Hello,

We rent gait-training equipment to rehabilitation clinics. We need a battery-powered knee unit that clips onto a leg brace, with a waist belt for whatever need not sit on the leg. Please design the whole set, brace and shoe included, for the left leg. We will take 100 sets a year. Each set passes through many hands and gets knocked about, indoors and in the dry.

The unit should push the knee at chosen moments of the stride, bending or straightening: 8 Nm in short pushes, 5 Nm steadily, at up to 300°/s. It belongs to our 75 W class and should run for 0.8 hours at that rating. Even after a fault it must never load the knee with more than 18 Nm, and without power the knee must stay free. The therapist needs start, pause, a stop within reach and at least three programmes.

Our orthotists stock and bend 16 × 5 mm side bars, so please keep to that section. The unit must go on and off the brace without tools in under a minute. It may stand out at most 75 mm from the outer bar's face and reach at most 280 mm above the knee axis, cable fitting included. It should weigh no more than 1.4 kg, and the whole set no more than 5.5 kg.

The wearer must be able to sit, with at least 100° of knee bend, and to lock the knee straight by hand for standing. The lock must hold 30 Nm on each side.

Many wearers cannot lift their toes. A limp foot in its boot pulls down with about 1.2 Nm, which the brace must carry in the swing. It must also soften the foot's slap at heel strike, allow 15° of toe drop, and survive a spastic foot pushing with 20 Nm.

Knee-to-ankle lengths run from 360 to 410 mm and waists from 750 to 1,050 mm.

Regards,
Equipment manager

## Design

**1. What the knee asks for**

The drive must give 8 Nm briefly, 5 Nm steadily and 300°/s. The frame, arm and clamps must survive a control fault, so I size them for the torque at which the electronics cut out: 15.3 Nm (decision 3). The locked knee (30 Nm a side) and the spastic foot (20 Nm) load the brace alone.

**2. The motor lies along the thigh, the battery on the belt**

A 32 mm gearhead, motor and encoder measure 48 + 64 + 12 = 124 mm. On the knee axis they would stand straight out, against 75 mm allowed. Laid along the thigh, with the motor's axis 42.5 mm from the bar's middle, they fit under a casing that ends 65 mm from the bar's face. The cable's boot ends 251 mm above the knee.

The battery weighs about 640 g: twelve 18650 cells of 45 g, and 100 g for protection board, leads and shell. On the leg it would lift a 1.2 kg unit to about 1.8 kg, over the limit. Battery, driver and control boards therefore ride on the belt. The leg keeps one board for thigh attitude and one for knee angle. In two layers of six the cells fill 111 × 65 × 37 mm. With the protection board over them the pack is 48 mm thick, and the case has 57 mm between chassis and lid.

**3. Turning the corner with a 3:1 bevel pair**

A 1:1 pair would ask the gearhead for 8 / 0.95 = 8.4 Nm, and it peaks at 6 Nm. With 16 and 48 teeth after a 23:1 gearhead, the total is 69:1.

- Steady: 0.107 Nm × 23 × 0.85 × 3 × 0.95 = 5.96 Nm at 3.7 A, rated as 5.9.
- Peak: 9 Nm at the controller's 5.6 A. The gearhead then gives 9 / (3 × 0.95) = 3.2 Nm.
- Speed: 350°/s is 58 rpm at the knee and 4,025 rpm at the motor, which gives its 75 W at about 6,700 rpm.
- Fault: when braking, the gear losses add to the torque. At the 6.2 A trip that is 0.179 × 69 / (0.85 × 0.95) = 15.3 Nm. The gearhead sees 15.3 × 0.95 / 3 = 4.8 Nm, under its 6 Nm peak.

At the trip the teeth carry 15.3 Nm / 28.3 mm = 541 N. With a form factor of 0.3 that is 541 / (10 × 1.18 × 0.3) = 153 MPa, which suits hardened 42CrMo4. Module 1.375 lets a 1 mm ball cutter reach the roots.

The wheel lies between motor and leg, on a shaft with a 15 mm bearing on either side. The pinion's nose runs in a bush, because a pinion hung on the gearhead alone would load its bearing with the whole overhang. Keys carry the torque, and retaining compound takes out the play that a reversing push would find.

**4. A ball finds the hinge, two levers hold the bars**

A rigid clamp at both ends would fight the brace's own hinge: axes 1 mm apart shift the lower clamp by 1.7 mm over 120° of bend. So a 12 mm ball on the outer hinge centres the unit, in an acetal liner in the drive arm's root.

The upper clamp grips the thigh bar 173 mm above the knee, the lower one the shank bar 80.5 mm below it. At the trip the lower clamp takes 15.3 / 0.0805 = 190 N and the upper one 88 N, so the ball takes 278 N. That bends the hinge's 6 mm tapped sleeve, which runs on into the ball, with about 130 MPa. The arm's 16 × 6 mm neck sees 190 N × 34.5 mm / 256 mm³ = 26 MPa.

In each clamp a cam lever presses the bar onto a urethane roller, squeezed by 0.9 mm. I estimate 200 N of grip, barely more than the 190 N at the trip, so it is still to be tested, also on rollers long left squeezed, as urethane relaxes. If it falls short, the roller must be wider or harder. The lever's hook passes behind the bar and catches the roller's shaft. A steel collar stops the bar after 0.2 mm more squeeze. Hand-bent bars are seldom parallel, so the lower clamp tilts on the arm.

**5. Standing on a locked knee**

A steel ring drops over the shank bar's nose. At 30 Nm the pivot carries 30 / 0.0235 = 1,280 N. The lower cheek rivet then carries 1,280 × 49 / 20 = 3,130 N, or 80 MPa in double shear on 5 mm. There the two 3 mm cheeks see at most 1,280 N × 29 mm / 248 mm³ = 150 MPa. The 16 × 5 mm bars in 6061-T6 reach 30,000 Nmm / 204.7 mm³ = 147 MPa at their 5.5 mm holes. A sprung ball keeps the ring raised for walking.

**6. Toes up in the swing, a soft landing after it**

The outer ankle joint holds a lifting spring and an oil damper in one barrel, both worked by a cam on the stirrup. With the foot square the spring gives 69 N × 23 mm = 1.6 Nm, more than the limp foot's 1.2 Nm. The damper, set between 100 and 600 N on about 25 mm, brakes with 2.5 to 15 Nm.

Both joints stop the toes at 17° down. The upward stop lies at 30°, past the ankle's own range, so body weight never rests on it. The stirrup is 4 mm stainless steel. I estimate 130 MPa in it at 20 Nm.

**7. One cable, and electronics that let the knee go**

The cable leaves the casing's top, passes a loop on the belt and enters the pouch, so none crosses the knee. Its plugs have 14 contacts of 6.5 A. Comparators open the motor bridges at 6.2 A whatever the program does, and the stop button cuts both the motor supply and the enable line. The knob selects four programmes.

**8. Making 100 sets**

- Frame, shelf, outer wall, arm, clamps and ankle joints: milled aluminium. The bearing seats and the dowel seats that align them are cut in one set-up in each piece. One dowel of each pair enters a slot, so their spacing need not match.
- Gears: turned, teeth copied with ball mills, hardened, then lapped as a pair.
- Shafts, sleeves and ball stud: turned from stainless 303.
- Bars, bands, cheeks and stirrup: cut from sheet or plate, then bent or rolled where needed.
- Casing, case and lid: sintered PA12. 100 a year do not justify moulds. Long printed pieces shrink unequally, so the M3 screws that join two of them get 3.8 mm holes.
- Cuffs, shoe and belt: leather, felt, foam, rubber and fabric, cut, then lasted, sewn or glued.
- Bought: gearmotor, bearings, damper, battery, connectors, switches, clasp.

**9. Assembly and service**

1. Press the inner bearing into the frame, then fit shaft, shim, key, wheel and second shim.
2. Join gearmotor, shelf, pinion and outer wall, and dowel this head to the frame.
3. Check the mesh, change shims if needed, then bond the wheel. Once the slip clutch is in, bond its hub instead, or it cannot slip.
4. Fit the boards and leg-side cover; plug in and close the main cover.
5. Add arm, lower clamp, rollers and levers.
6. Build the brace from the hinges outward. Fit the stirrup, then the shoe and cuffs.
7. Press the unit onto the ball and shut both levers.
8. Fill the case, slide it into the pouch, close the flap and plug in the cable.

For service, five screws free the main cover (the lowest with the arm swung aside) and four the case's lid. The leads are long enough to lift both while plugged in.

**10. Check against the brief**

- 8 Nm short, 5 Nm steady, 300°/s: torque and speed met by calculation, with 9, 5.9 and 350. Steady running is not yet shown for heat: at its rating the motor gives off 89 − 75 = 14 W, and the gears about as much, in a closed plastic casing. The temperatures of winding and casing must be worked out before release; if they are too high, the motor, which now reaches the frame only through gearhead, shelf and outer wall, needs a direct metal path to it.
- 0.8 h at 75 W: met by calculation. At its rating the 24 V motor draws 24 × 3.7 = 89 W, and the electronics take about 4 W more. The 4 Ah battery gives 22.2 × 4 / 0.8 = 111 W when new; one of 3 Ah would give 83 W, too little. Once aged below 93 × 0.8 / 22.2 = 3.4 Ah, it must be replaced.
- At most 18 Nm after a fault: met for a control fault, with 15.3 Nm at the trip. Missed for a shorted motor bridge or a jammed gear: there is no slip clutch, so nothing limits those. One must go between the bevel wheel and the knee shaft, set to slip above the 9 Nm peak and below the 15.3 Nm that frame, arm and clamps are sized for; its room in the casing and its weight have to be worked out.
- Free without power: no brake holds the knee, but the wearer drags the 69:1 train, which the slip clutch will not release below its setting. To be tested.
- Start, pause, stop, three programmes: met, with four; the stop button sits on the pouch at the wearer's back, within reach of a therapist beside or behind.
- 16 × 5 mm bars: met along their length. The shank bar's hinge head is 19.5 mm wide, so that bar must be cut from 5 mm plate, not from the orthotists' stock; I have yet to ask whether that suits them.
- On and off within a minute: no tools needed; the time is to be tested.
- 75 mm out, 280 mm up: met, 65 and 251.
- 1.4 kg and 5.5 kg: to be weighed with the clutch in place; as drawn I estimate 1.2 and 4.9. The slip clutch may add 0.2 kg at most; with it the set comes to 5.1 kg, or 5.2 with the spare bars in its box.
- 100° of bend: met, 120°.
- Lock at 30 Nm a side: to be tested; rivets, cheeks and bars stand at 80, 150 and 147 MPa.
- Toe lift, slap and drop: 1.6 Nm and 17° met; the damper's setting is to be tested on wearers.
- 20 Nm at the ankle: to be tested.
- 360 to 410 mm: met, 360 to 420, with three pairs of lower bars. One pair's screws give only 20 mm, and a pair cut for the shortest no longer serves a tall wearer. So the brace carries the pair for 400 to 420, and two more lie in each set's box: 20 mm shorter for 380 to 400, and 40 mm shorter for 360 to 380.
- 750 to 1,050 mm waist: met, 680 to 1,180.
- Indoor, dry use: met. The casing has no seals, so the unit must not be hosed or used in rain.
- Knocks in rental: to be tested on the 2 mm covers.

Two further points stay open: the damper's barrel stands out behind the ankle, so the knock test must include it, and the linings are sewn in, so renewing them between wearers is workshop work. For sets that pass through many hands they must become removable, held by hook and loop for instance.

I have yet to draw the slip clutch into the model below. It holds up the release, as no wearer may use the unit without it.

design.py (build123d, millimetres) builds the pieces and their assembly, and ends with product, the parts list, where each made piece names the folder of its shop programs. Its other words: bodies: what moves as one, the first standing still; joins: how the copies of a body hold; joints: a tree, each at 0 in the pose drawn; stops: copies that meet at the end of a range; couples: gears, screws, belts and cables; followers: pushed along until they touch; springs: their two ends; cables: drawn only; order: each copy with the way it comes from, and how far; show: about six seconds of the product at work; stands: false if it is held, hung or bolted down; in_place: wound, tied or threaded where it sits; yearly: how many are made in a year; spec: the ratings, loads, sizes and flows of such a product; drives: what moves each axis; unit: two parts of one bought reducer or screw. Part 1 of 4:

FILE: design.py
"""Gait trainer: a clip-on powered knee unit on a left leg brace, and its waist belt.

Leg pieces are drawn with X backward, Y up the limb and Z outward from the middle of the outer upright.
Belt pieces are drawn with X to the wearer's right, Y up and Z backward from the belt's pad.
"""
import math
from bisect import bisect
from functools import cache
from itertools import accumulate

from build123d import *

# ---------------------------------------------------------------- pose and ranges
KNEE_HEIGHT, SHANK = 531, 400
THIGH_LEAN, KNEE_BEND, ANKLE_BEND = 18, 17, 9
KNEE_TRAVEL, TILT_TRAVEL, LEVER_OPEN, LEVER_TRAVEL = 120, 15, 95, 110
TOES_UP, TOES_DOWN = 30, 17  # set by the stirrup's horns; the first lies past an ankle's own 20, so that the body's weight never bears on it
BELT_AT, BELT_TURN, BELT_ROLL, BELT_PITCH = (-16, 160, 989), -15, 3, 5
CABLE_RISE = [(-109, -35, 819), (-159, -20, 878), (-184, 2, 926), (-162, 19, 957)]  # from the leg unit to the belt's loop
CABLE_BIGHT = [(-80, 24, 943), (-48, 20, 890), (-29, 3, 803), (-2, 7, 744), (31, 36, 724), (55, 76, 740), (48, 128, 791)]  # and on to the pouch

# ---------------------------------------------------------------- screws: clearance hole, pitch
CLEAR = {2.5: 2.9, 3: 3.4, 4: 4.5, 5: 5.5}
PITCH = {2.5: 0.45, 3: 0.5, 4: 0.7, 5: 0.8, 12: 1, 14: 1, 15: 1}
SINK = 2.24  # a countersunk head is this many diameters across
DOWEL_D, DOWEL_TIGHT, LEAD_IN = 3, 2.98, 0.4
DOWEL_SLOT = (3.6, 3.02)  # of two dowels one slips into a round hole, the other into this slot
INSERT_D, INSERT_DEEP = 4, 5.5  # hole for an M3 heat-set insert
WIDE_HOLE, WIDE_SINK, WIDE_BOSS = 3.8, 6.5, 9.6  # for an M3 screw between two long printed pieces, which shrink unequally

# ---------------------------------------------------------------- knee drive
MODULE, PINION_TEETH, WHEEL_TEETH, FACE_WIDTH = 1.375, 16, 48, 10  # this module lets a 1 mm cutter reach the roots
PRESSURE_ANGLE, ADDENDUM, BACKLASH = 20, 0.8 * MODULE, 0.12  # stub teeth, with this play on each gear
FLANK_DEPTH = {PINION_TEETH: 0.75, WHEEL_TEETH: 0.95}  # how far the involute runs below the pitch circle
GEARHEAD_RATIO = 23
MOTOR_Z = 42.5  # where the motor's axis meets the knee axis
GEARHEAD_D, GEARHEAD_L, MOTOR_D, MOTOR_L, ENCODER_D, ENCODER_L = 32, 48, 30, 64, 25, 12
PILOT_D, GEARHEAD_PCD, OUTPUT_D, OUTPUT_L = 21, 26, 8, 20.5  # the standard face of a heavy-duty 32 mm gearhead
PINION_TOE, PINION_HEEL, PINION_HUB, PINION_KEY_AT = 23.5, 48.5, 17, 40.5  # the hub's diameter; the others are measured from the cones' apex
PINION_NOSE, NOSE_FILLET, SET_SCREW_D, SET_SCREW_L = 17, 0.8, 4, 3
PINION_RELIEF, INDEX_AF, INDEX_L = (11.4, 4), 15, 5  # the groove that the keyway runs out into; four flats on the hub index the teeth
# Both hubs are bonded with retaining compound, so that reversing torque finds no play. Each key alone would bear 9 Nm at the knee with under 60 MPa.
PINION_KEY_W, PINION_KEY_L, PINION_KEY_SEAT, PINION_KEY_TOP, BOND_PLAY = 3, 14, 2.2, 5.4, 0.02
KEY_W, KEY_L, KEY_SEAT, KEY_TOP = 5, 16, 4.5, 9.8  # DIN 6885 key
NOSE_LUG, NOSE_SEAT = (14, 13.4, 6), 5.8  # width, start and drop of the lug that carries the pinion's nose; depth of its bush's seat
WHEEL_NOSE, WHEEL_WEB, WHEEL_BACK, WHEEL_HUB, WHEEL_HOLE, WHEEL_PCD = 1.5, 12.5, 15.5, 25, 8, 36
BEARING_BORE, BEARING_D, BEARING_W, RING_D, SHOULDER_D, LIP_D = 15, 24, 5, 17.9, 17.5, 21.5  # 6802 ball bearing
SHAFT_D, SLIP_D = BEARING_BORE + 0.01, BEARING_BORE - BOND_PLAY  # k5 for the first bearing, f6 beyond it
SEAT_D, FLOATING_D = BEARING_D - 0.01, BEARING_D + 0.02  # M6 in the frame locates the first bearing; the second floats in the outer wall's G6
WAVE_WASHER, WAVE_GAP, WAVE_FREE, WAVES = (19.2, 23.6, 0.3), 1.6, 2.4, 3  # presses the floating ring with 65 N, and has 0.8 to give either way
SHIM_T = 0.5  # one on each side of the wheel; the mesh is set with other thicknesses before the wheel is bonded
CLIP_D, CLIP_T, CLIP_GAP, MAGNET_D, MAGNET_T = 14.4, 1, 0.2, 6, 2.5  # a retaining ring without lugs, which passes inside the wave washer

# ---------------------------------------------------------------- frame
FRAME_Z, FRAME_T, FRAME_HALF, SPINE_HALF, FRAME_WAIST, HEAD_HALF = 18, 7, 21, 15, (69, 147), 24
FRAME_TOP = FRAME_Z + FRAME_T
FRAME_POCKET, FRAME_POCKET_DEEP, FRAME_WINDOW, FRAME_WINDOW_Y = (10, 74), 5, (18, 32), 36
BEARING_Z, SEAT_LEAD = FRAME_Z + 1, 1
SHELF_Y, SHELF_T, SHELF_FOOT, SHELF_SHOULDER, GEARHEAD_HOLE = 45, 6, FRAME_TOP + 0.5, 56, 3.2
WALL_Z = MOTOR_Z - WHEEL_NOSE + SHIM_T
WHEEL_Z = BEARING_Z + BEARING_W + SHIM_T
KEY_Z = (WHEEL_Z + MOTOR_Z - WHEEL_NOSE) / 2
PINION_FLOOR = SHELF_Y + SHELF_T - OUTPUT_L  # the pinion seats on the end of the gearhead's shaft
WALL_TOP, WALL_BOSS, WALL_LEG, WALL_BRIDGE, WALL_FOOT, WALL_X = 53, 17.5, 13.5, (14, 22), 32.5, 17.2
WALL_THREAD, WALL_DOWEL_DEEP, FOOT_THREAD, FOOT_DOWEL_DEEP, ANGLE_THREAD = 7, 6, 6, 5, 5.5
FOOT_SCREW_X, FOOT_SCREW_SEAT = 16.8, (6.5, 4)  # DIN 974 counterbore for M3
WALL_SCREWS, WALL_DOWELS = ([(side * WALL_X, MOTOR_Z + z) for side in (-1, 1) for z in offsets] for offsets in ((-8, 8), (0,)))  # x, z
FOOT_SCREWS, FOOT_DOWELS = ([(side * x, y) for side in (-1, 1)] for x, y in ((FOOT_SCREW_X, 36), (WALL_X, 41.8)))
FRAME_SCREWS = [(side * x, y) for x, y in ((15, 61), (13, 156)) for side in (-1, 1)]
BOARD_T = 1.6
SENSOR_BOARD, SENSOR_AT, SENSOR_HOLES = (20, 98), (27.5, 108), [(0, -44), (0, 44)]
ANGLE_BOARD, ANGLE_AT, ANGLE_HOLES = (35, 32), (0, 6), [(-14, -6), (14, -6)]
COUPLING, COUPLING_AT = (7, 24, 10), (-20, 163)
# Where the leads plug into each board, from its middle.
SENSOR_PLUGS = {"link": (0, 35), "hall": (0, 27), "encoder": (0, 19), "angle": (0, -35)}
ANGLE_PLUG = (0, -12.5)
SHAFT_END = WALL_TOP - 3

# ---------------------------------------------------------------- arm, ball seat and clamps
ARM_Z, ARM_T, ARM_ROOT, ARM_NECK = 8.5, 6, 18.5, 16
ARM_TOP = ARM_Z + ARM_T
FLANGE_D, FLANGE_T, FLANGE_PCD, ARM_SINK = 34, 3, 26, 1
BALL_D, BALL_Z, BALL_TOP, BALL_NECK, BALL_SEAT, BALL_FLANGE_T, BALL_BORES = 12, 12, 15.5, 8, 11.3, 1.5, (4.2, 7.4)
LINER_D, LINER_COLLAR, LINER_COLLAR_T = 15, 17, 1.5
TILT_Y, TILT_R, TILT_PIN_D, EAR_HALF = -55, 5, 5, 15.5
TILT_Z = ARM_TOP - TILT_R
BLOCK_HALF, BLOCK_H, BLOCK_TOP, FLUTE_DEEP, BLOCK_CHAMFER = 26, 19, 15.5, 0.5, 0.9
SPRING_D, SPRING_WIRE, SPRING_COILS, SPRING_FREE, SPRING_L, SPRING_ARM = 3.2, 0.45, 12, 15.5, 10, 2  # 9 N, this far outside the tilt pin
UPPER_CLAMP_Y, LOWER_CLAMP_Y, PAD_H, PLAY = 173, -80.5, 19, 0.1  # the upper lever shuts below the thigh band on either leg
CAM_X, CAM_THROW, LEVER_L, LEVER_W, HOOK_T = 16, 1.5, 48, 8, 1.8
THUMB_L, THUMB_H = 7, 5  # the raised toe that a finger opens the lever by
HOOK_LEAD, HOOK_RAMP = 4, (120, 1.5, 0.35)  # its leading edge; a ramp's mill: angle, depth of its tip, distance from the edge
CATCH_R, CATCH_L, CATCH_DEEP = 6, 9, 0.8  # a sprung ball holds the lever shut and open
# Bonded urethane of 95 Shore A (44 MPa) presses with about 200 N, against 112 N at 9 Nm and 190 N at the trip
ROLLER_D, ROLLER_BORE, ROLLER_W, ROLLER_SQUEEZE = 16, 8, 4, 0.9
JOURNAL_D, SPIGOT_L, STUD_L, STUD_HEAD, HOOK_NECK = 6, 1.5, 8, 8.5, 5
BACKING_D = ROLLER_D - 2 * (ROLLER_SQUEEZE + 0.2)  # the steel collar that takes an overload off the roller
LEVER_SEAT, STUD_SOCKET, THREAD_RELIEF = (9, 1.3), (2.5, 2.5), 1.2

# ---------------------------------------------------------------- casing
# Along the thigh: y, half width, height of the crown above the leg-side cover.
CASING = [(-46, 38, 43), (30, 39.5, 43.5), (90, 42.5, 44), (140, 44, 46.5), (208, 44, 47.5)]
CASING_FULLNESS, CASING_FOOT, CASING_HEAD = (3, 3), (46, 2, 2, 2.35), (49, 2, 2, 2.9)
COVER_T, GLUE, SEAM, PANEL_T, RIM_T = 2, 0.1, 0.4, 1.1, 1.8
COVER_SCREWS = [(0, -39.8), (-34.5, 44), (34.5, 44), (-36.5, 170), (36.5, 170)]
COVER_BOSS, COVER_LIP, GUARD = 8, 3, (52, 120, 4)
RIM_EDGE = [(0, -29), (20, -21), (28, -1), (33.5, 58), (37.5, 120), (40.5, 146)]  # half outlines, x and y
RIM_DROP = [(80, 48), (120, 52), (146, 51), (163, 42), (172, 24)]  # y and z of the rim's edge, where it runs down the sides
PANEL_EDGE = [(0, -21), (15.5, -15), (22, 1), (27.5, 60), (31.5, 122), (34.5, 152)]
PANEL_TOP, STITCH, STITCH_PITCH, STITCH_INSET = 184, (2.6, 1), 4, 2.4
NAMEPLATE, NAMEPLATE_Y, LENS, LENS_Y = (50, 9), 154, (25, 11), 17
SOCKET_Y, SOCKET_Z, SOCKET_WALL = 203, 37, 4
SOCKET_D, SOCKET_L, SOCKET_FLANGE, SOCKET_NUT = 15, 20.5, (18, 2), (17, 2.7)  # push-pull connector of size 2B, M15 x 1 in the panel
PLUG_D, PLUG_L, PLUG_NOSE, BOOT_L, CABLE_D = 15, 22, (12, 12), 26, 7

# ---------------------------------------------------------------- brace
BAR_W, BAR_T, BAR_BEND = 16, 5, 25
KNEE_WIDTH, FLARE, FLARE_Y = 122, 5, 59  # between the uprights' middles at knee and calf
STOP_FRONT, STOP_BACK, HEAD_R = 25, 15, 11.5  # sloped stop faces of the knee hinge
CHEEK_T, CHEEK_R, CHEEK_TOP, CHEEK_RELIEF, CHEEK_RIVETS = 3, 13, 57, 0.25, (29, 49)
# Solid rivets fill their holes. A locked knee at 30 Nm a side shears the lower one with 80 MPa, and it bears on the upright with 125
RIVET_D, RIVET_SINK, STOP_HEAD = 5, 1.2, (7.9, 2.5)
BUSH_D, BUSH_L, PIVOT_SCREW_L, PIVOT_SLOT = 8, 5, 7, (1.5, 1.8)
PIVOT_D, PIVOT_GRIP, PIVOT_HEAD, PIVOT_FLANGE_T, PIVOT_LUG = 6, 8, 14, 1, 3
STUD_SLEEVE_L = 14  # the outer knee hinge's sleeve runs on into the ball
RING_Y, RING_H, RING_W, RING_WALL, RING_FLARE, RING_RAMP = 28, 17, 21, 2.35, 2.5, (60, 2.1, 0.3)
RING_PLAY, RING_EDGE_PLAY = 0.15, 0.25  # at each cheek's face, and at each of the upright's cut edges
PLUNGER_Y, PLUNGER_D, PLUNGER_BALL, PLUNGER_STROKE, DETENT_D = 38.5, 4, 3, 0.8, 2
SHANK_END, LAP_TOP, LAP_SCREWS, LAP_STEP, LAP_COUNTS = -271, -191, (-198, -228), 10, (6, 9)
ANKLE_SCREWS, LOWER_END = (31, 47, 63), 22  # above the ankle axis
BAND_T, CUFF_T, LINING_T, LINING_SHOWS, STRAP_T, CUFF_GAP, BAND_TIP = 3, 3, 2, 3.5, 2, 4, -10
UPPER_BAND, LOWER_BAND, CALF_BAND = (233, 20), (92, 24), (-164, 38)  # middle, width
THIGH_CUFF, CALF_CUFF, CUFF_SLANT, STRAP_W = (69, 246), (-190, -137), 9, 38
CALF_GAP = 36  # between the calf cuff's front edges, so that its strap can draw it onto a slim shin
THIGH_ROLL, CALF_ROLL, CALF_CORE, UPPER_STRAP_TIP = 47, 48, (-46, 3), -50  # the last clears the upper lever
THIGH_CORE = [(55, 8, 5, 14, 8), (275, 8, 10, 34, 28)]  # y; straight and round reach to the back; the same to the front

# ---------------------------------------------------------------- ankle and shoe
ANKLE_T, ANKLE_R, ANKLE_SEAT, FORK_R, FORK_W, FORK_TOP = 12, 17, 4, 13, 20, 70
ANKLE_LOBE = [(-6, 73), (-20, 66)]
ANKLE_STOP_R, ANKLE_STOP_LEAN, SLOT_W = 11, 30, 4.2  # both slots' floors stop the toes' drop, and the outer one their rise too
# The damper's axis leans forward and passes this far behind the pivot. Places in its barrel are given across and along that axis, from the pivot.
DAMPER_LEAN, DAMPER_ARM = 10, 25  # steep enough to clear the upright's screws, so the barrel has a shoulder
BARREL_T, BARREL_TOP, BARREL_CHAMFER, GREASE_SCREW_AT = 18, 47.5, 1, (20.5, 31)
BARREL_EDGE, LOBE_TOP = [(16.5, 9), (31.5, 9), (34, 19), (34, BARREL_TOP), (16.5, BARREL_TOP)], 66
# Set between 100 and 600 N, the damper brakes heel strike with 2.5 to 15 Nm
DAMPER_D, DAMPER_THREAD, DAMPER_FLANGE, DAMPER_NOSE, DAMPER_ROD, DAMPER_STROKE = 14, 8, (16, 2), 7.5, 3, 8
PUSHER_D, PUSHER_L, PUSHER_FLOOR, PUSHER_BORE = 13, 10, 2, 11.4
# 69 N hold the foot square with 1.6 Nm, against 1.2 from the boot with a limp foot in it; 106 N at the stop
LIFT_D, LIFT_WIRE, LIFT_COILS, LIFT_FREE = 11, 1.5, 12, 47
HORN_ROUND, HORN_SWEEP, HORN_LAND = 30, 28, (8, 22)  # the cam's radius and angle, and the flat before it that meets the slot's floor
FRONT_HORN, INNER_HORN, BODY_SCREW_AT = 20, 18, (-13.5, 50)
CAP_D, CAP_T, CAP_DISH = 24, 4.5, (17, 0.6)
STIRRUP_T, STIRRUP_BEND, STIRRUP_W, STIRRUP_NECK, STIRRUP_FOOT = 4, 4, 28, (12, -30), 43.5
FOOT_PLATE, PLATE_BLEND = [(28, 22), (14, 33), (14, 38), (-14, 38), (-14, 29), (-116, 21)], 9  # x, half width; the legs' roots are blended
SOLE_Y, TOE_ROLL_X, TOE_ROLL, TOE_SPRING = -75, -152, 130, 27
WELT_T, MIDSOLE_T, CUSHION_T, OUTSOLE_T, LEATHER_T, FOOTBED_T = STIRRUP_T, 4, 4, 4, 2, 4
SOLE_SCREWS = [(x, side * z) for x, z in ((10, 16), (-45, 17), (-102, 11)) for side in (-1, 1)]
SOLE_WASHER, SOLE_SPACER = (4.3, 12, 1), (4.3, 8)  # ISO 7093; on its spacer a screw clamps steel on steel, and ends 1 under the plate's top
FOOTBED_EDGE = [(17, 0), (12, 20), (-8, 28), (-60, 32), (-120, 36), (-165, 34), (-198, 22), (-212, 0)]  # x, half width
SOLE_EDGE = [(39, 0), (32, 27), (13, 47), (-18, 48), (-70, 45), (-130, 48), (-180, 46), (-219, 31), (-238, 0)]  # x, half width
# Along the foot: x, height of the crest, half width, height of the widest line above the sole.
LAST = [(-234, 21, 39, 9), (-192, 26, 43, 10), (-162, 37, 46, 11), (-127, 60, 46, 12), (-95, 86, 44, 12), (-66, 124, 42, 13),
        (-38, 166, 41, 15), (42, 184, 41, 24)]
LAST_FULLNESS, LAST_TOE, LAST_HEEL = (4, 2.4), (34, 2.8, 2, 2), (48, 2.4, 1.75, 2)
COLLAR_Y, COLLAR_SLANT = 33, 14
TOE_SEAM, HEEL_SEAM = -170, 27  # measured along the collar's slant
THROAT, TONGUE, TONGUE_LAP = 11, 19, 8  # half widths of the opening down the front and of the tongue under it
# x and y of each strap's end, its lean and its width.
SHOE_STRAPS = [(-42, -34, 42, 32), (-95, -57, 34, 32), (-160, -58, 20, 32), (14, 19, -90 - COLLAR_SLANT, 18), (-22, 43, 90 - COLLAR_SLANT, 26)]
SHOE_STRAP_ROLL = 8

# ---------------------------------------------------------------- belt
WAIST, WAIST_ROLL, BELT_T, PAD_T = (316, 220), 90, 2, 4
PAD_EDGE = [(-78, 10), (-74, -30), (-44, -160), (96, -160), (94, -30), (88, 10)]  # seen from the side: y and z
WEBBING_W, WEBBING_T, CLOTH_T, FOLD_R = 50, 2, 1.5, 1.5
TAIL_END, LOCK_BAR = -124, (18, 5)  # z of a waist strap's free end; start and width of the clasp's locking bar, behind the fold
POUCH_L, POUCH_H, POUCH_D, POUCH_ROLL = 194, 165, 73, 10  # inside, its girth is 12 more than the case's over the knob and the buttons
FLAP_TIP, FLAP_SHOULDER, TAB_Y, TAB_W, BUCKLE, BUCKLE_X, BUCKLE_BAR = 44, 74, 3, 22, (32, 29, 2), 84, 3
POUCH_SEAM, LOOP_TURN, LOOP_W, LOOP_Y, LOOP_TOP = -10, 72, 24, -24, 99
ZIP_TURN, ZIP_W, ZIP_COIL, ZIP_SLIDER_Y, DART_Y, DART = 40, 12, 5, 28, 37, (26, 0.8)
END_SEAM, LOOP_SEAM, SEAM_SLOT = 42, 16, 1.5
CASE, CASE_T, LID_Z, CASE_POST = (193.4, 154.6, 66.8), 3, 58, (88, 70)
BUTTONS, BEZEL, BUTTON_D, KNOB_AT, KNOB_D, KNOB_H = [(-78, -47), (20, -47)], (19, 33, 2), 12, (-27, -45), 15, 13
MODES, MODE_STEP, MODE_TICK, KNOB_WINDOW = 4, 30, (3, 1, 0.6), 26  # a tick's length, width and depth
STOP_AT, STOP_D, STOP_HOLE, SWITCH_AT, OUTLET_AT, JACK_AT = (-72, 48), 30, 16, (40, 32), (2, 44), (60, 44)
BATTERY, BATTERY_AT, BATTERY_PAD_T, BATTERY_PLAY = (114, 68, 48), (22, 31), 5, 0.6
CHASSIS, CHASSIS_SCREWS, STANDOFF_L, FENCE = (184, 128, 4), [(-86, -52), (86, -52), (-86, 52), (86, 60)], 8, (36, 2.5, 24)
HEAT_PAD = (36, 40)
CONTROL_BOARD, CONTROL_AT, DRIVER_BOARD, DRIVER_AT = (92, 56), (-34, -35), (76, 56), (53, -35)
CONTROL_PLUGS = {"battery": (-31, 21), "main": (-10, 21), "stop": (2, 21), "power": (13, 21), "jack": (28.3, 21), "drive": (41, -5), "link": (27, -23),
                 "start": (-32, -23), "mode": (-19, -23), "pause": (-6, -23), "halt": (9, 11), "pack": (-42, 11)}
DRIVER_PLUGS = {"power": (-5, 22), "drive": (-33, -5), "phases": (32, -2)}

# ---------------------------------------------------------------- sculpted bodies
def quarter(centre, along, up, n):
    """A quarter of a superellipse from centre + along to centre + up. n: 2 an ellipse, 3 full, 6 nearly square."""
    turns = [k * math.pi / 800 for k in range(1, 400)]
    fine = [centre + along, *(centre + along * math.cos(t) ** (2 / n) + up * math.sin(t) ** (2 / n) for t in turns), centre + up]
    run = [0, *accumulate((b - a).length for a, b in zip(fine, fine[1:]))]
    spots = [(bisect(run, s := run[-1] * k / 8) - 1, s) for k in range(1, 8)]
    points = [fine[0], *(fine[i] + (fine[i + 1] - fine[i]) * ((s - run[i]) / (run[i + 1] - run[i])) for i, s in spots), fine[-1]]
    ways = [way.normalized() * (run[-1] / 8) for way in (up, -along)]
    return Edge.make_spline(points, ways, parameters=list(range(9)), scale=False)


def arch(row, fullness, base):
    """The section at x: it spans y0 to y1 on z = base, and is highest at y = mid."""
    x, y0, y1, rise, mid = row
    centre, up = Vector(x, mid, base), Vector(0, 0, rise - base)
    return Wire([quarter(centre, Vector(0, y0 - mid, 0), up, fullness[0]), quarter(centre, Vector(0, y1 - mid, 0), up, fullness[1]),
                 Edge.make_line((x, y1, base), (x, y0, base))])


def rounded(row, depth, powers):
    """Rows that close an end over depth; powers say how full its lower edge, upper edge and crown stay."""
    x, y0, y1, rise, mid = row
    out = []
    for f in (0.12, 0.2, 0.3, 0.4, 0.5, 0.6, 0.7, 0.8, 0.87, 0.93, 0.97, 0.99, 1):
        s = math.sqrt(1 - f * f)
        low, high, crown = ((1 - s ** p) ** (1 / p) for p in powers)
        out.append((x + depth * (1 - s), mid + (y0 - mid) * low, mid + (y1 - mid) * high, rise * crown, mid))
    return out


def even(rows, count):
    """Rows at even steps, on curves that pass through the given ones and never overshoot them."""
    steps = [math.hypot(b[0] - a[0], max(abs(v - u) for u, v in zip(a[1:4], b[1:4]))) for a, b in zip(rows, rows[1:])]
    rates = [[(v - u) / h for u, v in zip(a, b)] for a, b, h in zip(rows, rows[1:], steps)]
    slopes = [rates[0], *([2 * p * q / (p + q) if p * q > 0 else 0 for p, q in zip(a, b)] for a, b in zip(rates, rates[1:])), rates[-1]]
    out = []
    for i in range(count):
        s, k = i * sum(steps) / (count - 1), 0
        while k < len(steps) - 1 and s > steps[k]:
            s, k = s - steps[k], k + 1
        t, h = s / steps[k], steps[k]
        out.append([(1 + 2 * t) * (1 - t) ** 2 * a + t * (1 - t) ** 2 * h * p + t * t * (3 - 2 * t) * b + t * t * (t - 1) * h * q
                    for a, b, p, q in zip(rows[k], rows[k + 1], slopes[k], slopes[k + 1])])
    return out


def hull(rows, fullness, start, end, wall=0.0, base=0.0, count=36, lift=lambda x: 0):
    """A smooth half body along X through rows (x, y0, y1, rise, mid), standing on z = base and wall inside those rows; y counts from lift(x)."""
    def slope(k, i):
        before, after = rows[max(k - 1, 0)], rows[min(k + 1, len(rows) - 1)]
        return math.hypot(1, (after[i] - before[i] + (i < 3) * (lift(after[0]) - lift(before[0]))) / (after[0] - before[0]))

    laid = [(x, y0 + wall * slope(k, 1), y1 - wall * slope(k, 2), rise - wall * slope(k, 3), mid) for k, (x, y0, y1, rise, mid) in enumerate(rows)]
    first = rounded((laid[0][0] + wall, *laid[0][1:]), start[0] - wall, start[1:])
    last = rounded((laid[-1][0] - wall, *laid[-1][1:]), wall - end[0], end[1:])
    sections = even(first + laid[1:-1] + last[::-1], count)
    return Solid.make_loft([Pos(0, lift(row[0]), 0) * arch(row, fullness, base) for row in sections[::-1]])


# ---------------------------------------------------------------- rolled sheet
def rolled_skin(low, high, radius, closed=True):
    """The faces of a sheet rolled at radius round the edges of a tapered core, whose corners are low and high."""
    count = len(low)
    sides = range(count if closed else count - 1)
    normals = [(low[(k + 1) % count] - low[k]).cross(high[k] - low[k]).normalized() for k in sides]
    faces = []
    for k, normal in zip(sides, normals):
        nxt = (k + 1) % count
        faces.append(Face(Wire.make_polygon([p + normal * radius for p in (low[k], low[nxt], high[nxt], high[k])])))
        if closed or nxt < count - 1:
            edge = Edge.make_line(high[nxt] + normal * radius, low[nxt] + normal * radius)
            faces.append(Face.revolve(edge, normal.get_angle(normals[nxt]), Axis(low[nxt], high[nxt] - low[nxt])))
    return Shell(faces)


def corners(reaches, angles, level):
    """Corners, at y = level, of the polygon whose sides lie at these reaches in these directions (0 is +Z, 90 is +X)."""
    sides = list(zip(reaches, map(math.radians, angles)))
    return [Vector((h * math.cos(a) - g * math.cos(b)) / math.sin(b - a), level, (g * math.sin(b) - h * math.sin(a)) / math.sin(b - a))
            for (g, a), (h, b) in zip(sides[-1:] + sides, sides)]


def folded_skin(points, radius, plane, reach=200):
    """The faces of a sheet that is folded along a line of points in a plane; a positive thickness lies to the line's left."""
    with BuildLine() as path:
        if len(points) > 2:
            FilletPolyline(*points, radius=radius)
        else:
            Line(*points)
    start = Pos(-plane.z_dir * reach) * plane.location
    return Shell([Face.extrude(start * edge, plane.z_dir * 2 * reach) for edge in path.edges()])


def sheet_of(skin, thickness, keep, *cuts):
    """The sheet that lies on a skin, inside keep and outside cuts, with its edges square to it."""
    faces = []
    for face in skin.faces():
        inside = face.intersect(keep)
        for part in inside.faces() if inside else []:
            faces += part.cut(*cuts).faces() if cuts else [part]
    return Solid.thicken(Shell(faces), thickness)


def through(outline, plane=Plane.XY, reach=400):
    """An outline in a plane, carried far to both sides of it."""
    return Solid.extrude(plane.offset(-reach) * outline.face(), plane.z_dir * 2 * reach)


def patch(x0, x1, y0, y1, radius=0.0):
    """A rectangle between these edges, with round corners."""
    face = Face(Wire.make_polygon([(x0, y0), (x1, y0), (x1, y1), (x0, y1)]))
    return face.fillet_2d(radius, face.vertices()) if radius else face


def polar(radius, degrees):
    return radius * math.cos(math.radians(degrees)), radius * math.sin(math.radians(degrees))


def turned(points):
    """The section of a round piece, from (radius, z) points."""
    return Face(Wire.make_polygon([(r, 0, z) for r, z in points]))


def lead_in(diameter, size=LEAD_IN):
    """The chamfer at the mouth of a bore that goes down from z = 0."""
    return Solid.make_cone(diameter / 2, diameter / 2 + size, size, Plane.XY.offset(-size))


def drilled(diameter, depth):
    """A blind hole down from z = 0, with the drill's point."""
    r = diameter / 2
    return Solid.revolve(turned([(0, 0), (r, 0), (r, -depth), (0, -depth - r / math.tan(math.radians(70)))]), 360, Axis.Z)


def tapped(diameter, depth):
    """A blind thread down from z = 0, drilled three pitches deeper."""
    r, core, deep = diameter / 2, (diameter - PITCH[diameter]) / 2, depth + 3 * PITCH[diameter]
    section = turned([(0, 0), (r, 0), (r, -depth), (core, -depth), (core, -deep), (0, -deep - core / math.tan(math.radians(70)))])
    return Solid.revolve(section, 360, Axis.Z)


def ramp(length, angle, depth):
    """What a pointed mill of this angle sweeps along X from the origin, with its tip this far under z = 0."""
    r = depth * math.tan(math.radians(angle / 2))
    groove = Solid.extrude(Face(Wire.make_polygon([(0, -r, 0), (0, r, 0), (0, 0, -depth)])), (length, 0, 0))
    return groove.fuse(*[Solid.make_cone(0, r, depth, Plane((x, 0, -depth))) for x in (0, length)])


def key_bar(width, length, seat):
    """A parallel key along Z, on a seat this far out along X."""
    with BuildPart() as key:
        with BuildSketch(Plane.YZ.offset(seat)):
            SlotOverall(length, width, rotation=90)
        extrude(amount=width)
    return key.part


# ---------------------------------------------------------------- where things lie on the brace
FLARED = Pos(0, FLARE_Y, 0) * Rot(FLARE, 0, 0) * Pos(0, -FLARE_Y, 0)  # the outer thigh upright above its bend
INNER_SIDE = Pos(0, 0, -KNEE_WIDTH) * Rot(0, 180, 0)
UPPER_CLAMP = FLARED * Pos(0, UPPER_CLAMP_Y, 0) * Rot(0, 0, 180)  # its lever points up, and stands out past the casing's head
LOWER_CLAMP = Pos(0, LOWER_CLAMP_Y, 0)
CLAMP_FACE = BAR_T / 2 + PLAY
HOOK_TOP = -BAR_T / 2 - 2 * PLAY
ROLLER_X = -(BAR_W + ROLLER_D) / 2 + ROLLER_SQUEEZE
CLAMP_STUDS, CATCH_AT = [(CAM_X, 0), (ROLLER_X, 0)], (CAM_X, -CATCH_R)
FLANGE_SCREWS = [polar(FLANGE_PCD / 2, 45 + 90 * k) for k in range(4)]
FLANGE_DOWELS = [polar(FLANGE_PCD / 2, 180 * k) for k in range(2)]
GEARHEAD_SCREWS = [polar(GEARHEAD_PCD / 2, 45 + 90 * k) for k in range(4)]
SENSOR_SCREWS = [(SENSOR_AT[0] + x, SENSOR_AT[1] + y) for x, y in SENSOR_HOLES]
ANGLE_SCREWS = [(ANGLE_AT[0] + x, ANGLE_AT[1] + y) for x, y in ANGLE_HOLES]
UPWARD, DOWNWARD, INWARD, BACKWARD = Rot(-90, 0, 0), Rot(90, 0, 0), Rot(180, 0, 0), Rot(0, 90, 0)  # these turn +Z that way


# ---------------------------------------------------------------- leg unit: frame
def clamp_seats():
    """In a clamp's face: a seat and a thread for each shaft, and the hole for the lever's plunger."""
    with BuildPart() as seats:
        with Locations(*[Pos(x, y, CLAMP_FACE) * INWARD for x, y in CLAMP_STUDS]):
            add(tapped(4, STUD_L + 1))
            Cylinder(JOURNAL_D / 2, SPIGOT_L, align=(Align.CENTER, Align.CENTER, Align.MAX))
        with Locations(Pos(*CATCH_AT, CLAMP_FACE) * INWARD):
            add(drilled(PLUNGER_D, CATCH_L + 1))
    return seats.part


def make_frame():
    """The unit's backbone: inner bearing seat, dowels for the outer wall, ears for the sensor board and the upper clamp's pad."""
    low, high = FRAME_WAIST
    with BuildPart() as frame:
        with BuildSketch(Plane.XY.offset(FRAME_Z)) as plan:
            Circle(FRAME_HALF)
            add(patch(-FRAME_HALF, FRAME_HALF, 0, low))
            add(patch(-SPINE_HALF, SPINE_HALF, low, high))
            add(patch(-HEAD_HALF, HEAD_HALF, high, UPPER_CLAMP_Y + PAD_H / 2 + 1))
            for x, y in SENSOR_SCREWS:
                add(patch(0, x + 5, y - 5, y + 5))
            fillet(plan.vertices().filter_by(lambda v: v.Y > 1), 2.9)
        extrude(amount=FRAME_T)
        with BuildSketch(Plane.XY.offset(FRAME_Z)):
            with Locations((0, UPPER_CLAMP_Y - 0.5)):
                RectangleRounded(2 * HEAD_HALF - 2, PAD_H, 4)
        extrude(amount=-FRAME_T)
        split(bisect_by=Plane(UPPER_CLAMP).offset(CLAMP_FACE))
        with BuildSketch(Plane.XY.offset(FRAME_TOP)):
            with Locations((0, (low + high) / 2)), GridLocations(FRAME_POCKET[0] + 3, 0, 2, 1):
                RectangleRounded(*FRAME_POCKET, 4.2)
        extrude(amount=-FRAME_POCKET_DEEP, mode=Mode.SUBTRACT)
        with BuildSketch(Plane.XY.offset(FRAME_TOP)):
            with Locations((0, FRAME_WINDOW_Y)):
                RectangleRounded(*FRAME_WINDOW, 4.2)
            Circle(LIP_D / 2)
        extrude(amount=-FRAME_T, mode=Mode.SUBTRACT)
        with Locations((0, 0, FRAME_TOP)):
            Hole(SEAT_D / 2, FRAME_TOP - BEARING_Z)
            add(lead_in(SEAT_D, SEAT_LEAD), mode=Mode.SUBTRACT)
            with Locations(*FRAME_SCREWS):
                Hole(1.5, FRAME_T)
            with Locations(*SENSOR_SCREWS):
                Hole(1.25, FRAME_T)
            with Locations(*FOOT_DOWELS):
                Hole(DOWEL_TIGHT / 2, FRAME_T)
        with Locations(*[Pos(x, y, FRAME_Z) * INWARD for x, y in FOOT_SCREWS]):
            CounterBoreHole(CLEAR[3] / 2, FOOT_SCREW_SEAT[0] / 2, FOOT_SCREW_SEAT[1], FRAME_T)
        add(UPPER_CLAMP * clamp_seats(), mode=Mode.SUBTRACT)
    return frame.part


def make_motor_shelf():
    """Carries the gearhead by its pilot, and stands on the outer wall alone. Drawn along the motor's axis: z = 0 is the gearhead's face and +Y points to the leg."""
    foot, shoulder = MOTOR_Z - SHELF_FOOT, MOTOR_Z - SHELF_SHOULDER
    with BuildPart() as shelf:
        with BuildSketch():
            with BuildLine():
                Polyline((-FRAME_HALF, shoulder), (-FRAME_HALF, foot), (FRAME_HALF, foot), (FRAME_HALF, shoulder))
                ThreePointArc((FRAME_HALF, shoulder), (0, -GEARHEAD_D / 2), (-FRAME_HALF, shoulder))
            make_face()
        extrude(amount=-SHELF_T)
        Hole(PILOT_D / 2)
        add(lead_in(PILOT_D), mode=Mode.SUBTRACT)
        with Locations(*GEARHEAD_SCREWS):
            Hole(GEARHEAD_HOLE / 2)
        with Locations(*[(x, MOTOR_Z - z) for x, z in WALL_SCREWS]):
            Hole(CLEAR[3] / 2)
        with Locations(*[(x, MOTOR_Z - z) for x, z in WALL_DOWELS]):
            Hole(DOWEL_TIGHT / 2)
    return shelf.part


NOSE_MOUTH = Pos(0, WALL_BRIDGE[1], MOTOR_Z) * UPWARD
FOOT_HOLE, FOOT_SLOT = (Pos(x, y, FRAME_TOP) * INWARD for x, y in FOOT_DOWELS)
SHELF_HOLE, SHELF_SLOT = (Pos(x, SHELF_Y, z) * UPWARD for x, z in WALL_DOWELS)


def dowel_slot(depth):
    """Down from z = 0, with a lead-in. It lies along X, toward the other dowel, so it stops turning and leaves the dowels' distance free."""
    with BuildPart() as slot:
        with BuildSketch() as plan:
            SlotOverall(*DOWEL_SLOT)
        extrude(amount=-depth)
        extrude(plan.sketch.moved(Pos(0, 0, -LEAD_IN)), amount=LEAD_IN, taper=-45)
    return slot.part


def make_outer_wall():
    """Stands on the frame on two dowelled feet, astride the pinion, and holds the outer bearing, the pinion's nose, the shelf and the angle board.

    Here and in the frame, the dowels' seats and the bearing's are cut in one set-up: the seats line up within 0.04, which is 6 minutes of arc.
    """
    (low, high), (lug, lug_y, drop) = WALL_BRIDGE, NOSE_LUG
    with BuildPart() as wall:
        with BuildSketch(Plane.XY.offset(WALL_Z)) as plan:
            with BuildLine():
                Polyline((WALL_BOSS, 0), (FRAME_HALF, low), (FRAME_HALF, SHELF_Y), (-FRAME_HALF, SHELF_Y), (-FRAME_HALF, low), (-WALL_BOSS, 0))
                ThreePointArc((-WALL_BOSS, 0), (0, -WALL_BOSS), (WALL_BOSS, 0))
            make_face()
            add(patch(-WALL_LEG, WALL_LEG, high, SHELF_Y + 10, 4.2), mode=Mode.SUBTRACT)
        extrude(amount=SHELF_SHOULDER - WALL_Z)
        with BuildSketch(Plane.XY.offset(WALL_TOP)):
            add(patch(-30, 30, -30, high + 5))
        extrude(amount=FRAME_T, mode=Mode.SUBTRACT)
        with BuildSketch(Plane.XY.offset(WALL_Z)):
            add(patch(-lug / 2, lug / 2, lug_y, high))
        extrude(amount=MOTOR_Z - drop - WALL_Z)
        with BuildSketch(Plane.XY.offset(WALL_Z)):
            add(patch(WALL_LEG, FRAME_HALF, WALL_FOOT, SHELF_Y))
            mirror(about=Plane.YZ)
        extrude(amount=FRAME_TOP - WALL_Z)
        with Locations(*[Pos(x, y, FRAME_TOP) * INWARD for x, y in FOOT_SCREWS]):
            add(tapped(3, FOOT_THREAD), mode=Mode.SUBTRACT)
        for hole, slot, depth in ((FOOT_HOLE, FOOT_SLOT, FOOT_DOWEL_DEEP), (SHELF_HOLE, SHELF_SLOT, WALL_DOWEL_DEEP)):
            add([hole * drilled(DOWEL_D, depth), hole * lead_in(DOWEL_D), slot * dowel_slot(depth)], mode=Mode.SUBTRACT)
        with Locations(NOSE_MOUTH):
            add([drilled(BUSH_D, NOSE_SEAT), lead_in(BUSH_D)], mode=Mode.SUBTRACT)
        with Locations(Pos(0, 0, WALL_Z) * INWARD):
            CounterBoreHole(LIP_D / 2, FLOATING_D / 2, BEARING_W + WAVE_GAP, WALL_TOP - WALL_Z)
            add(lead_in(FLOATING_D), mode=Mode.SUBTRACT)
        with Locations(*[(x, y, WALL_TOP) for x, y in ANGLE_SCREWS]):
            add(tapped(2.5, ANGLE_THREAD), mode=Mode.SUBTRACT)
        with Locations(*[Pos(x, SHELF_Y, z) * UPWARD for x, z in WALL_SCREWS]):
            add(tapped(3, WALL_THREAD), mode=Mode.SUBTRACT)
    return wall.part


# ---------------------------------------------------------------- leg unit: bevel pair, drawn with the cones' apex at the origin
CONE_L = MODULE / 2 * math.hypot(PINION_TEETH, WHEEL_TEETH)


def pitch_plane(teeth):
    """Square to a pitch cone at its large end: y runs from a tooth's root to its tip."""
    radius = MODULE * teeth / 2
    point = Vector(radius, 0, math.sqrt(CONE_L ** 2 - radius ** 2))
    return Plane(point, x_dir=(0, -1, 0), z_dir=point)


def on_back_cone(teeth, height):
    """Radius and z of the point that stands this high above the pitch circle."""
    point = pitch_plane(teeth).from_local_coords((0, height))
    return point.X, point.Z


def gap_outline(teeth):
    """One tooth gap at the large end: involute flanks and a full round root."""
    pitch_r = MODULE * teeth / 2 * CONE_L / pitch_plane(teeth).origin.Z
    base_r, low_r = pitch_r * math.cos(math.radians(PRESSURE_ANGLE)), pitch_r - FLANK_DEPTH[teeth]

    def involute(r):
        angle = math.acos(min(base_r / r, 1))
        return math.tan(angle) - angle

    def flank(r):
        angle = (math.pi * MODULE / 2 + BACKLASH) / (2 * pitch_r) + involute(r) - involute(pitch_r)
        return Vector(r * math.sin(angle), r * math.cos(angle) - pitch_r)

    right = [flank(low_r + (FLANK_DEPTH[teeth] + ADDENDUM + 0.3) * k / 7) for k in range(8)]
    with BuildSketch() as gap:
        with BuildLine():
            side = Spline(*right)
            mirror(side, Plane.YZ)
            TangentArc(right[0], (-right[0].X, right[0].Y), tangent=-(side % 0))
            Line(right[-1], (-right[-1].X, right[-1].Y))
        make_face()
    return gap.face()


def tooth_gap(teeth):
    """The gap tapers toward the apex."""
    heel = pitch_plane(teeth) * gap_outline(teeth).outer_wire()
    return Solid.make_loft([heel.scale(f, about=(0, 0, 0)) for f in (0.66, 1.05)], ruled=True)


def pinion_section():
    tip, root, bore, hub = on_back_cone(PINION_TEETH, ADDENDUM), on_back_cone(PINION_TEETH, -2.9), OUTPUT_D / 2, PINION_HUB / 2
    nose, relief, relief_end = PIVOT_D / 2 - 0.02, PINION_RELIEF[0] / 2, PINION_FLOOR + PINION_RELIEF[1]
    return [(0, PINION_NOSE), (nose - 0.4, PINION_NOSE), (nose, PINION_NOSE + 0.4), (nose, PINION_TOE), (tip[0] * PINION_TOE / tip[1], PINION_TOE),
            tip, (hub, root[1]), (hub, PINION_HEEL - 0.5), (hub - 0.5, PINION_HEEL), (bore + 0.4, PINION_HEEL), (bore, PINION_HEEL - 0.4),
            (bore, relief_end), (relief, relief_end), (relief, PINION_FLOOR), (0, PINION_FLOOR)]


PINION_KEYWAY_END = PINION_FLOOR + PINION_RELIEF[1] / 2


def index_square():
    return Rot(0, 0, 45) * patch(-INDEX_AF / 2, INDEX_AF / 2, -INDEX_AF / 2, INDEX_AF / 2)


def make_bevel_pinion():
    """Keyed and bonded, with a set screw on the key. Its nose runs in a bush in the outer wall, which takes three quarters of the tooth load off the gearhead."""
    with BuildPart() as pinion:
        revolve(turned(pinion_section()), Axis.Z)
        fillet(pinion.edges().filter_by(GeomType.CIRCLE).group_by(Axis.Z)[2].sort_by(SortBy.RADIUS)[0], NOSE_FILLET)
        with PolarLocations(0, PINION_TEETH):
            add(tooth_gap(PINION_TEETH), mode=Mode.SUBTRACT)
        with BuildSketch(Plane.XY.offset(PINION_HEEL)):
            Circle(PINION_HUB)
            add(index_square(), mode=Mode.SUBTRACT)
        extrude(amount=-INDEX_L, mode=Mode.SUBTRACT)
        with BuildSketch(Plane.XY.offset(PINION_HEEL)):
            add(patch(0, PINION_KEY_TOP, -PINION_KEY_W / 2, PINION_KEY_W / 2))
        extrude(amount=PINION_KEYWAY_END - PINION_HEEL, mode=Mode.SUBTRACT)
        with Locations(Pos(0, 0, PINION_KEY_AT) * BACKWARD):
            Cylinder(SET_SCREW_D / 2, PINION_HUB, align=(Align.CENTER, Align.CENTER, Align.MIN), mode=Mode.SUBTRACT)
    return pinion.part


WHEEL_TOE = MODULE * WHEEL_TEETH / 2 * (1 - FACE_WIDTH / CONE_L)


def wheel_section():
    """The turned blank; its front is hollowed afterwards."""
    tip, root, bore, seat = on_back_cone(WHEEL_TEETH, ADDENDUM), on_back_cone(WHEEL_TEETH, -2.6), BEARING_BORE / 2, SHOULDER_D / 2
    toe, heel, hub = tip[1] * WHEEL_TOE / tip[0], MOTOR_Z - WHEEL_Z, WHEEL_HUB / 2
    return [(bore, WHEEL_NOSE), (seat, WHEEL_NOSE), (seat, WHEEL_NOSE + 1), (hub, WHEEL_NOSE + 1), (hub, toe), (WHEEL_TOE, toe), tip, root,
            (root[0], WHEEL_BACK), (hub, WHEEL_BACK), (hub, heel - 1.5), (seat, heel - 1.5), (seat, heel), (bore + 0.4, heel), (bore, heel - 0.4)]


def make_bevel_wheel():
    with BuildPart() as wheel:
        revolve(turned(wheel_section()), Axis.Z)
        with BuildSketch():
            Circle(WHEEL_TOE)
            Circle(WHEEL_HUB / 2, mode=Mode.SUBTRACT)
        extrude(amount=WHEEL_WEB, mode=Mode.SUBTRACT)
        with PolarLocations(0, WHEEL_TEETH):
            add(tooth_gap(WHEEL_TEETH), mode=Mode.SUBTRACT)
        with BuildSketch():
            with PolarLocations(WHEEL_PCD / 2, 6, 30):
                Circle(WHEEL_HOLE / 2)
            add(patch(0, KEY_TOP, -KEY_W / 2, KEY_W / 2))
        extrude(amount=MOTOR_Z, mode=Mode.SUBTRACT)
    return wheel.part


CLIP_Z = WALL_Z + BEARING_W + CLIP_GAP


def shaft_section():
    tight, r, flange, groove_end = SHAFT_D / 2, SLIP_D / 2, ARM_TOP + FLANGE_T, CLIP_Z + CLIP_T + 0.1
    return [(0, ARM_TOP + LINER_COLLAR_T), (LINER_COLLAR / 2, ARM_TOP + LINER_COLLAR_T), (LINER_COLLAR / 2, ARM_TOP + LEAD_IN),
            (LINER_COLLAR / 2 + LEAD_IN, ARM_TOP), (FLANGE_D / 2, ARM_TOP), (FLANGE_D / 2, flange), (SHOULDER_D / 2, flange),
            (SHOULDER_D / 2, BEARING_Z), (tight, BEARING_Z), (tight, BEARING_Z + BEARING_W), (r, WHEEL_Z), (r, CLIP_Z),
            (CLIP_D / 2, CLIP_Z), (CLIP_D / 2, groove_end), (r, groove_end), (r, SHAFT_END - 0.4), (r - 0.4, SHAFT_END),
            (MAGNET_D / 2 + 0.05, SHAFT_END), (MAGNET_D / 2 + 0.05, SHAFT_END - MAGNET_T), (0, SHAFT_END - MAGNET_T)]


def make_knee_shaft():
    """A flange for the arm, a press seat for the first bearing, a slip seat for the keyed wheel and the second, and a pocket for the magnet."""
    with BuildPart() as shaft:
        revolve(turned(shaft_section()), Axis.Z)
        with Locations((0, 0, KEY_Z)):
            add(key_bar(KEY_W, KEY_L, KEY_SEAT), mode=Mode.SUBTRACT)
        with Locations(*FLANGE_SCREWS):
            Hole(1.5)
        with Locations(*FLANGE_DOWELS):
            Hole(DOWEL_TIGHT / 2)
    return shaft.part


def make_mesh_shim():
    with BuildPart() as shim:
        with BuildSketch():
            Circle(RING_D / 2)
            Circle(BEARING_BORE / 2 + 0.1, mode=Mode.SUBTRACT)
        extrude(amount=SHIM_T)
    return shim.part

# ---------------------------------------------------------------- leg unit: arm and clamps
ARM_HOLE, ARM_SLOT = (Pos(x, y, ARM_TOP) for x, y in FLANGE_DOWELS)


def make_drive_arm():
    """Its root holds the ball's socket; the square lug at its tip lets the tilt block swing 15 degrees each way."""
    neck, tip = TILT_Y + TILT_R + 4, TILT_Y - TILT_R
    with BuildPart() as arm:
        with BuildSketch(Plane.XY.offset(ARM_Z)) as plan:
            Circle(ARM_ROOT)
            flank = polar(ARM_ROOT, -12)
            Polygon((-flank[0], flank[1]), (-ARM_NECK / 2, neck), (-ARM_NECK / 2, tip), (ARM_NECK / 2, tip), (ARM_NECK / 2, neck), flank, align=None)
            fillet(plan.vertices().group_by(Axis.Y)[0], 2.5)
            fillet(plan.vertices().filter_by(lambda v: abs(v.Y - neck) < 0.01), 10)
        extrude(amount=ARM_T)
        extrude(plan.sketch.intersect(through(patch(-20, 20, tip, TILT_Y + TILT_R))).face(), amount=TILT_Z - TILT_R - ARM_Z)
        with Locations(Pos(0, 0, ARM_Z) * INWARD):
            Hole(LINER_D / 2)
            with Locations(*FLANGE_SCREWS):
                CounterSinkHole(CLEAR[3] / 2, 3 * SINK / 2 + ARM_SINK, counter_sink_angle=90)
        with Locations(ARM_HOLE):
            Hole(DOWEL_D / 2)
        add(ARM_SLOT * dowel_slot(ARM_T), mode=Mode.SUBTRACT)
        with Locations((0, 0, ARM_TOP)):
            add(lead_in(LINER_D), mode=Mode.SUBTRACT)
        with Locations(Pos(0, TILT_Y, TILT_Z) * BACKWARD):
            Hole(TILT_PIN_D / 2)
    return arm.part


def liner_section():
    bore, r, top = BALL_D / 2 + 0.05, LINER_D / 2 + 0.03, ARM_TOP + LINER_COLLAR_T
    return [(bore, ARM_Z + 0.6), (bore + 0.6, ARM_Z), (r - 0.3, ARM_Z), (r, ARM_Z + 0.6), (r, ARM_TOP), (LINER_COLLAR / 2 - 0.02, ARM_TOP),
            (LINER_COLLAR / 2 - 0.02, top), (bore, top)]


def make_socket_liner():
    """Runs on the ball stud; its collar centres the arm on the knee shaft."""
    with BuildPart() as liner:
        revolve(turned(liner_section()), Axis.Z)
    return liner.part


BRIDGE_Y = TILT_Y - TILT_R * math.sqrt(2) * math.cos(math.radians(45 - TILT_TRAVEL))
SPRING_SEAT = Pos(0, TILT_Y - TILT_R, TILT_Z + SPRING_ARM) * DOWNWARD  # on the end of the arm's lug
SPRING_MOUTH, SPRING_DEEP = Pos(0, BRIDGE_Y, TILT_Z + SPRING_ARM) * UPWARD, SPRING_L - (TILT_Y - TILT_R - BRIDGE_Y)


def fork_gap():
    return patch(-ARM_NECK / 2 - PLAY, ARM_NECK / 2 + PLAY, BRIDGE_Y, 0, 2.2)


def block_flute():
    return (Pos(0, BRIDGE_Y - 4.7) * SlotOverall(ARM_NECK + 2, 5, mode=Mode.PRIVATE)).face()


def make_tilt_block():
    """Forks round the arm's lug and carries the lower cam and roller; a spring in its bridge lays it flat on the upright."""
    with BuildPart() as block:
        with BuildSketch(Plane.YZ):
            with Locations((TILT_Y, TILT_Z)):
                Circle(TILT_R)
            add(patch(LOWER_CLAMP_Y, TILT_Y, TILT_Z - TILT_R, TILT_Z + TILT_R))
        extrude(amount=EAR_HALF, both=True)
        with BuildSketch(Plane.XY.offset(CLAMP_FACE)):
            with Locations((0, LOWER_CLAMP_Y)):
                RectangleRounded(2 * BLOCK_HALF, BLOCK_H, 3)
        extrude(amount=BLOCK_TOP - CLAMP_FACE)
        chamfer(block.faces().sort_by(Axis.Z)[-1].edges(), BLOCK_CHAMFER)
        fillet(block.edges().filter_by(Axis.Z).filter_by(lambda e: abs(abs(e.center().X) - EAR_HALF) < 0.01), 2.2)
        add(through(fork_gap()), mode=Mode.SUBTRACT)
        with BuildSketch(Plane.XY.offset(ARM_TOP)):
            add(block_flute())
        extrude(amount=-FLUTE_DEEP, mode=Mode.SUBTRACT)
        with Locations(Pos(0, TILT_Y, TILT_Z) * BACKWARD):
            Hole(TILT_PIN_D / 2)
        with Locations(SPRING_MOUTH):
            add(drilled(SPRING_D + 0.2, SPRING_DEEP), mode=Mode.SUBTRACT)
        add(LOWER_CLAMP * clamp_seats(), mode=Mode.SUBTRACT)
    return block.part


def make_tilt_spring():
    with BuildPart() as spring:
        with BuildSketch():
            Circle(SPRING_D / 2)
            Circle(SPRING_D / 2 - SPRING_WIRE, mode=Mode.SUBTRACT)
        extrude(amount=SPRING_L)
    return spring.part


def tilt_pin_section():
    r, groove = TILT_PIN_D / 2 - 0.015, -2 * EAR_HALF - PLAY
    return [(0, 1.5), (3.5, 1.5), (4, 1), (4, 0), (r, 0), (r, groove), (2, groove), (2, groove - 0.75), (r, groove - 0.75), (r, groove - 1.9),
            (r - 0.3, groove - 2.2), (0, groove - 2.2)]


def make_tilt_pin():
    """Grooved for a DIN 6799 clip of 4."""
    with BuildPart() as pin:
        revolve(turned(tilt_pin_section()), Axis.Z)
    return pin.part


CAM_R = CAM_X - BAR_W / 2 - CAM_THROW
HOOK_R = CAM_X - ROLLER_X
HOOK_RAMP_X, LEVER_TOP = (-HOOK_R - 9, -14), CLAMP_FACE - PLAY
LEVER_DETENTS = [polar(CATCH_R, -90 - angle) for angle in (0, LEVER_OPEN)]


def make_cam_lever():
    """Drawn shut, about its shaft. The cam presses the upright onto the roller, the ramped hook passes behind it and takes the roller's shaft."""
    tail = polar(9.5, 180 - LEVER_TRAVEL - math.degrees(math.acos((CAM_X - BAR_W / 2) / 9.5)))  # meets the upright when the lever is open
    half, back = LEVER_W / 2, Plane.XY.offset(HOOK_TOP - HOOK_T)
    with BuildSketch() as grip:
        with Locations(polar(CAM_THROW, 174)):  # a little past centre, so that the load keeps it shut
            Circle(CAM_R)
        Polygon((-half, 0), (-half, -LEVER_L), (LEVER_W, -LEVER_L), (LEVER_W, 3.5 - LEVER_L), (half, 8 - LEVER_L), (half, -13), (6.6, -1),
                tail, (-CAM_THROW, CAM_R), align=None)
        fillet(grip.vertices().group_by(Axis.Y)[0], 1.4)
        fillet(grip.vertices().filter_by(lambda v: -15 < v.Y < -4 and abs(abs(v.X) - half) < 0.01), 3)
    with BuildPart() as lever:
        with BuildSketch(back) as hook:
            add(grip.sketch)
            Polygon((-HOOK_R - 6, HOOK_LEAD), (-HOOK_R - 6, -6), (-14, -6), (-half, -14), (0, 0), (-4, 6.5), (-14, HOOK_LEAD), align=None)
            fillet(hook.vertices().group_by(Axis.X)[0], 2.5)
            with BuildLine(mode=Mode.PRIVATE) as swing:
                CenterArc((0, 0), HOOK_R, 165, 15)
            SlotArc(swing.edge(), HOOK_NECK + 0.2, mode=Mode.SUBTRACT)
        extrude(amount=HOOK_T)
        with Locations((HOOK_RAMP_X[0], HOOK_LEAD + HOOK_RAMP[2], HOOK_TOP)):
            add(ramp(HOOK_RAMP_X[1] - HOOK_RAMP_X[0], *HOOK_RAMP[:2]), mode=Mode.SUBTRACT)
        with BuildSketch(back.offset(HOOK_T)):
            add(grip.sketch)
        extrude(amount=LEVER_TOP - HOOK_TOP)
        with BuildSketch(Plane.XY.offset(LEVER_TOP)):
            add(grip.sketch)
            add(patch(-LEVER_L, LEVER_L, THUMB_L - LEVER_L, LEVER_L), mode=Mode.SUBTRACT)
        extrude(amount=THUMB_H)
        with Locations(*[(x, y, LEVER_TOP) for x, y in LEVER_DETENTS]):
            add(drilled(DETENT_D, CATCH_DEEP), mode=Mode.SUBTRACT)
        with Locations(back.location * INWARD):
            CounterBoreHole(JOURNAL_D / 2, LEVER_SEAT[0] / 2, LEVER_SEAT[1])
    return lever.part


STUD_FOOT, STUD_SEAT, JOURNAL_R = HOOK_TOP - HOOK_T - 0.95, CLAMP_FACE + SPIGOT_L, JOURNAL_D / 2 - 0.02
CAM_SHOULDER, ROLLER_SHOULDER = HOOK_TOP - HOOK_T + LEVER_SEAT[1] - PLAY, CLAMP_FACE - ROLLER_W - 2 * PLAY
HOOK_GROOVE = (HOOK_TOP - HOOK_T - 0.15, HOOK_TOP + 0.15)


def clamp_shaft(head, shoulder):
    """Its journal goes on into a seat, which takes the bending off the M4 stud; a hexagon key drives it. head: the section up to the shoulder."""
    tip, thread_end = CLAMP_FACE + STUD_L, STUD_SEAT + THREAD_RELIEF
    with BuildPart() as shaft:
        revolve(turned([(0, STUD_FOOT), *head, (JOURNAL_R, shoulder), (JOURNAL_R, STUD_SEAT), (1.5, STUD_SEAT), (1.5, thread_end), (2, thread_end),
                        (2, tip - 0.5), (1.5, tip), (0, tip)]), Axis.Z)
        with BuildSketch(Plane.XY.offset(STUD_FOOT)):
            RegularPolygon(STUD_SOCKET[0] / 2, 6, major_radius=False)
        extrude(amount=STUD_SOCKET[1], mode=Mode.SUBTRACT)
        with Locations(Pos(0, 0, STUD_FOOT) * INWARD):
            add(drilled(STUD_SOCKET[0] - 0.05, STUD_SOCKET[1] + 0.5), mode=Mode.SUBTRACT)
    return shaft.part


def make_cam_shaft():
    return clamp_shaft([(STUD_HEAD / 2, STUD_FOOT), (STUD_HEAD / 2, CAM_SHOULDER)], CAM_SHOULDER)


def make_roller_shaft():
    r, neck, (under, over) = BACKING_D / 2, HOOK_NECK / 2, HOOK_GROOVE
    return clamp_shaft([(r, STUD_FOOT), (r, under), (neck, under), (neck, over), (r, over), (r, ROLLER_SHOULDER)], ROLLER_SHOULDER)


def roller_ring(bore, outside):
    with BuildPart() as ring:
        with BuildSketch():
            Circle(outside / 2)
            Circle(bore / 2, mode=Mode.SUBTRACT)
        extrude(amount=ROLLER_W)
    return ring.part


def make_roller():
    return roller_ring(ROLLER_BORE, ROLLER_D)


ROLLER_HUB_D = ROLLER_BORE - 0.06


def make_roller_hub():
    return roller_ring(JOURNAL_D, ROLLER_HUB_D)


# ---------------------------------------------------------------- leg unit: covers
@cache
def casing(wall=0.0, base=0.0):
    """The casing's outer body, or what lies a wall's thickness inside it (outside it, if negative)."""
    rows = [(y, -half, half, rise, 0) for y, half, rise in CASING]
    return Pos(0, 0, FRAME_Z) * Rot(0, 0, 90) * hull(rows, CASING_FULLNESS, CASING_FOOT, CASING_HEAD, wall, base)


def casing_plan(wall):
    return Pos(0, 0, -FRAME_Z) * casing(wall).faces().sort_by(Axis.Z)[0]


@cache
def casing_skin(thickness):
    """A layer that is glued onto the main cover."""
    return casing(-GLUE - thickness).cut(casing(-GLUE, -0.02))


def both_sides(half):
    return [(-x, y) for x, y in half[:0:-1]] + half
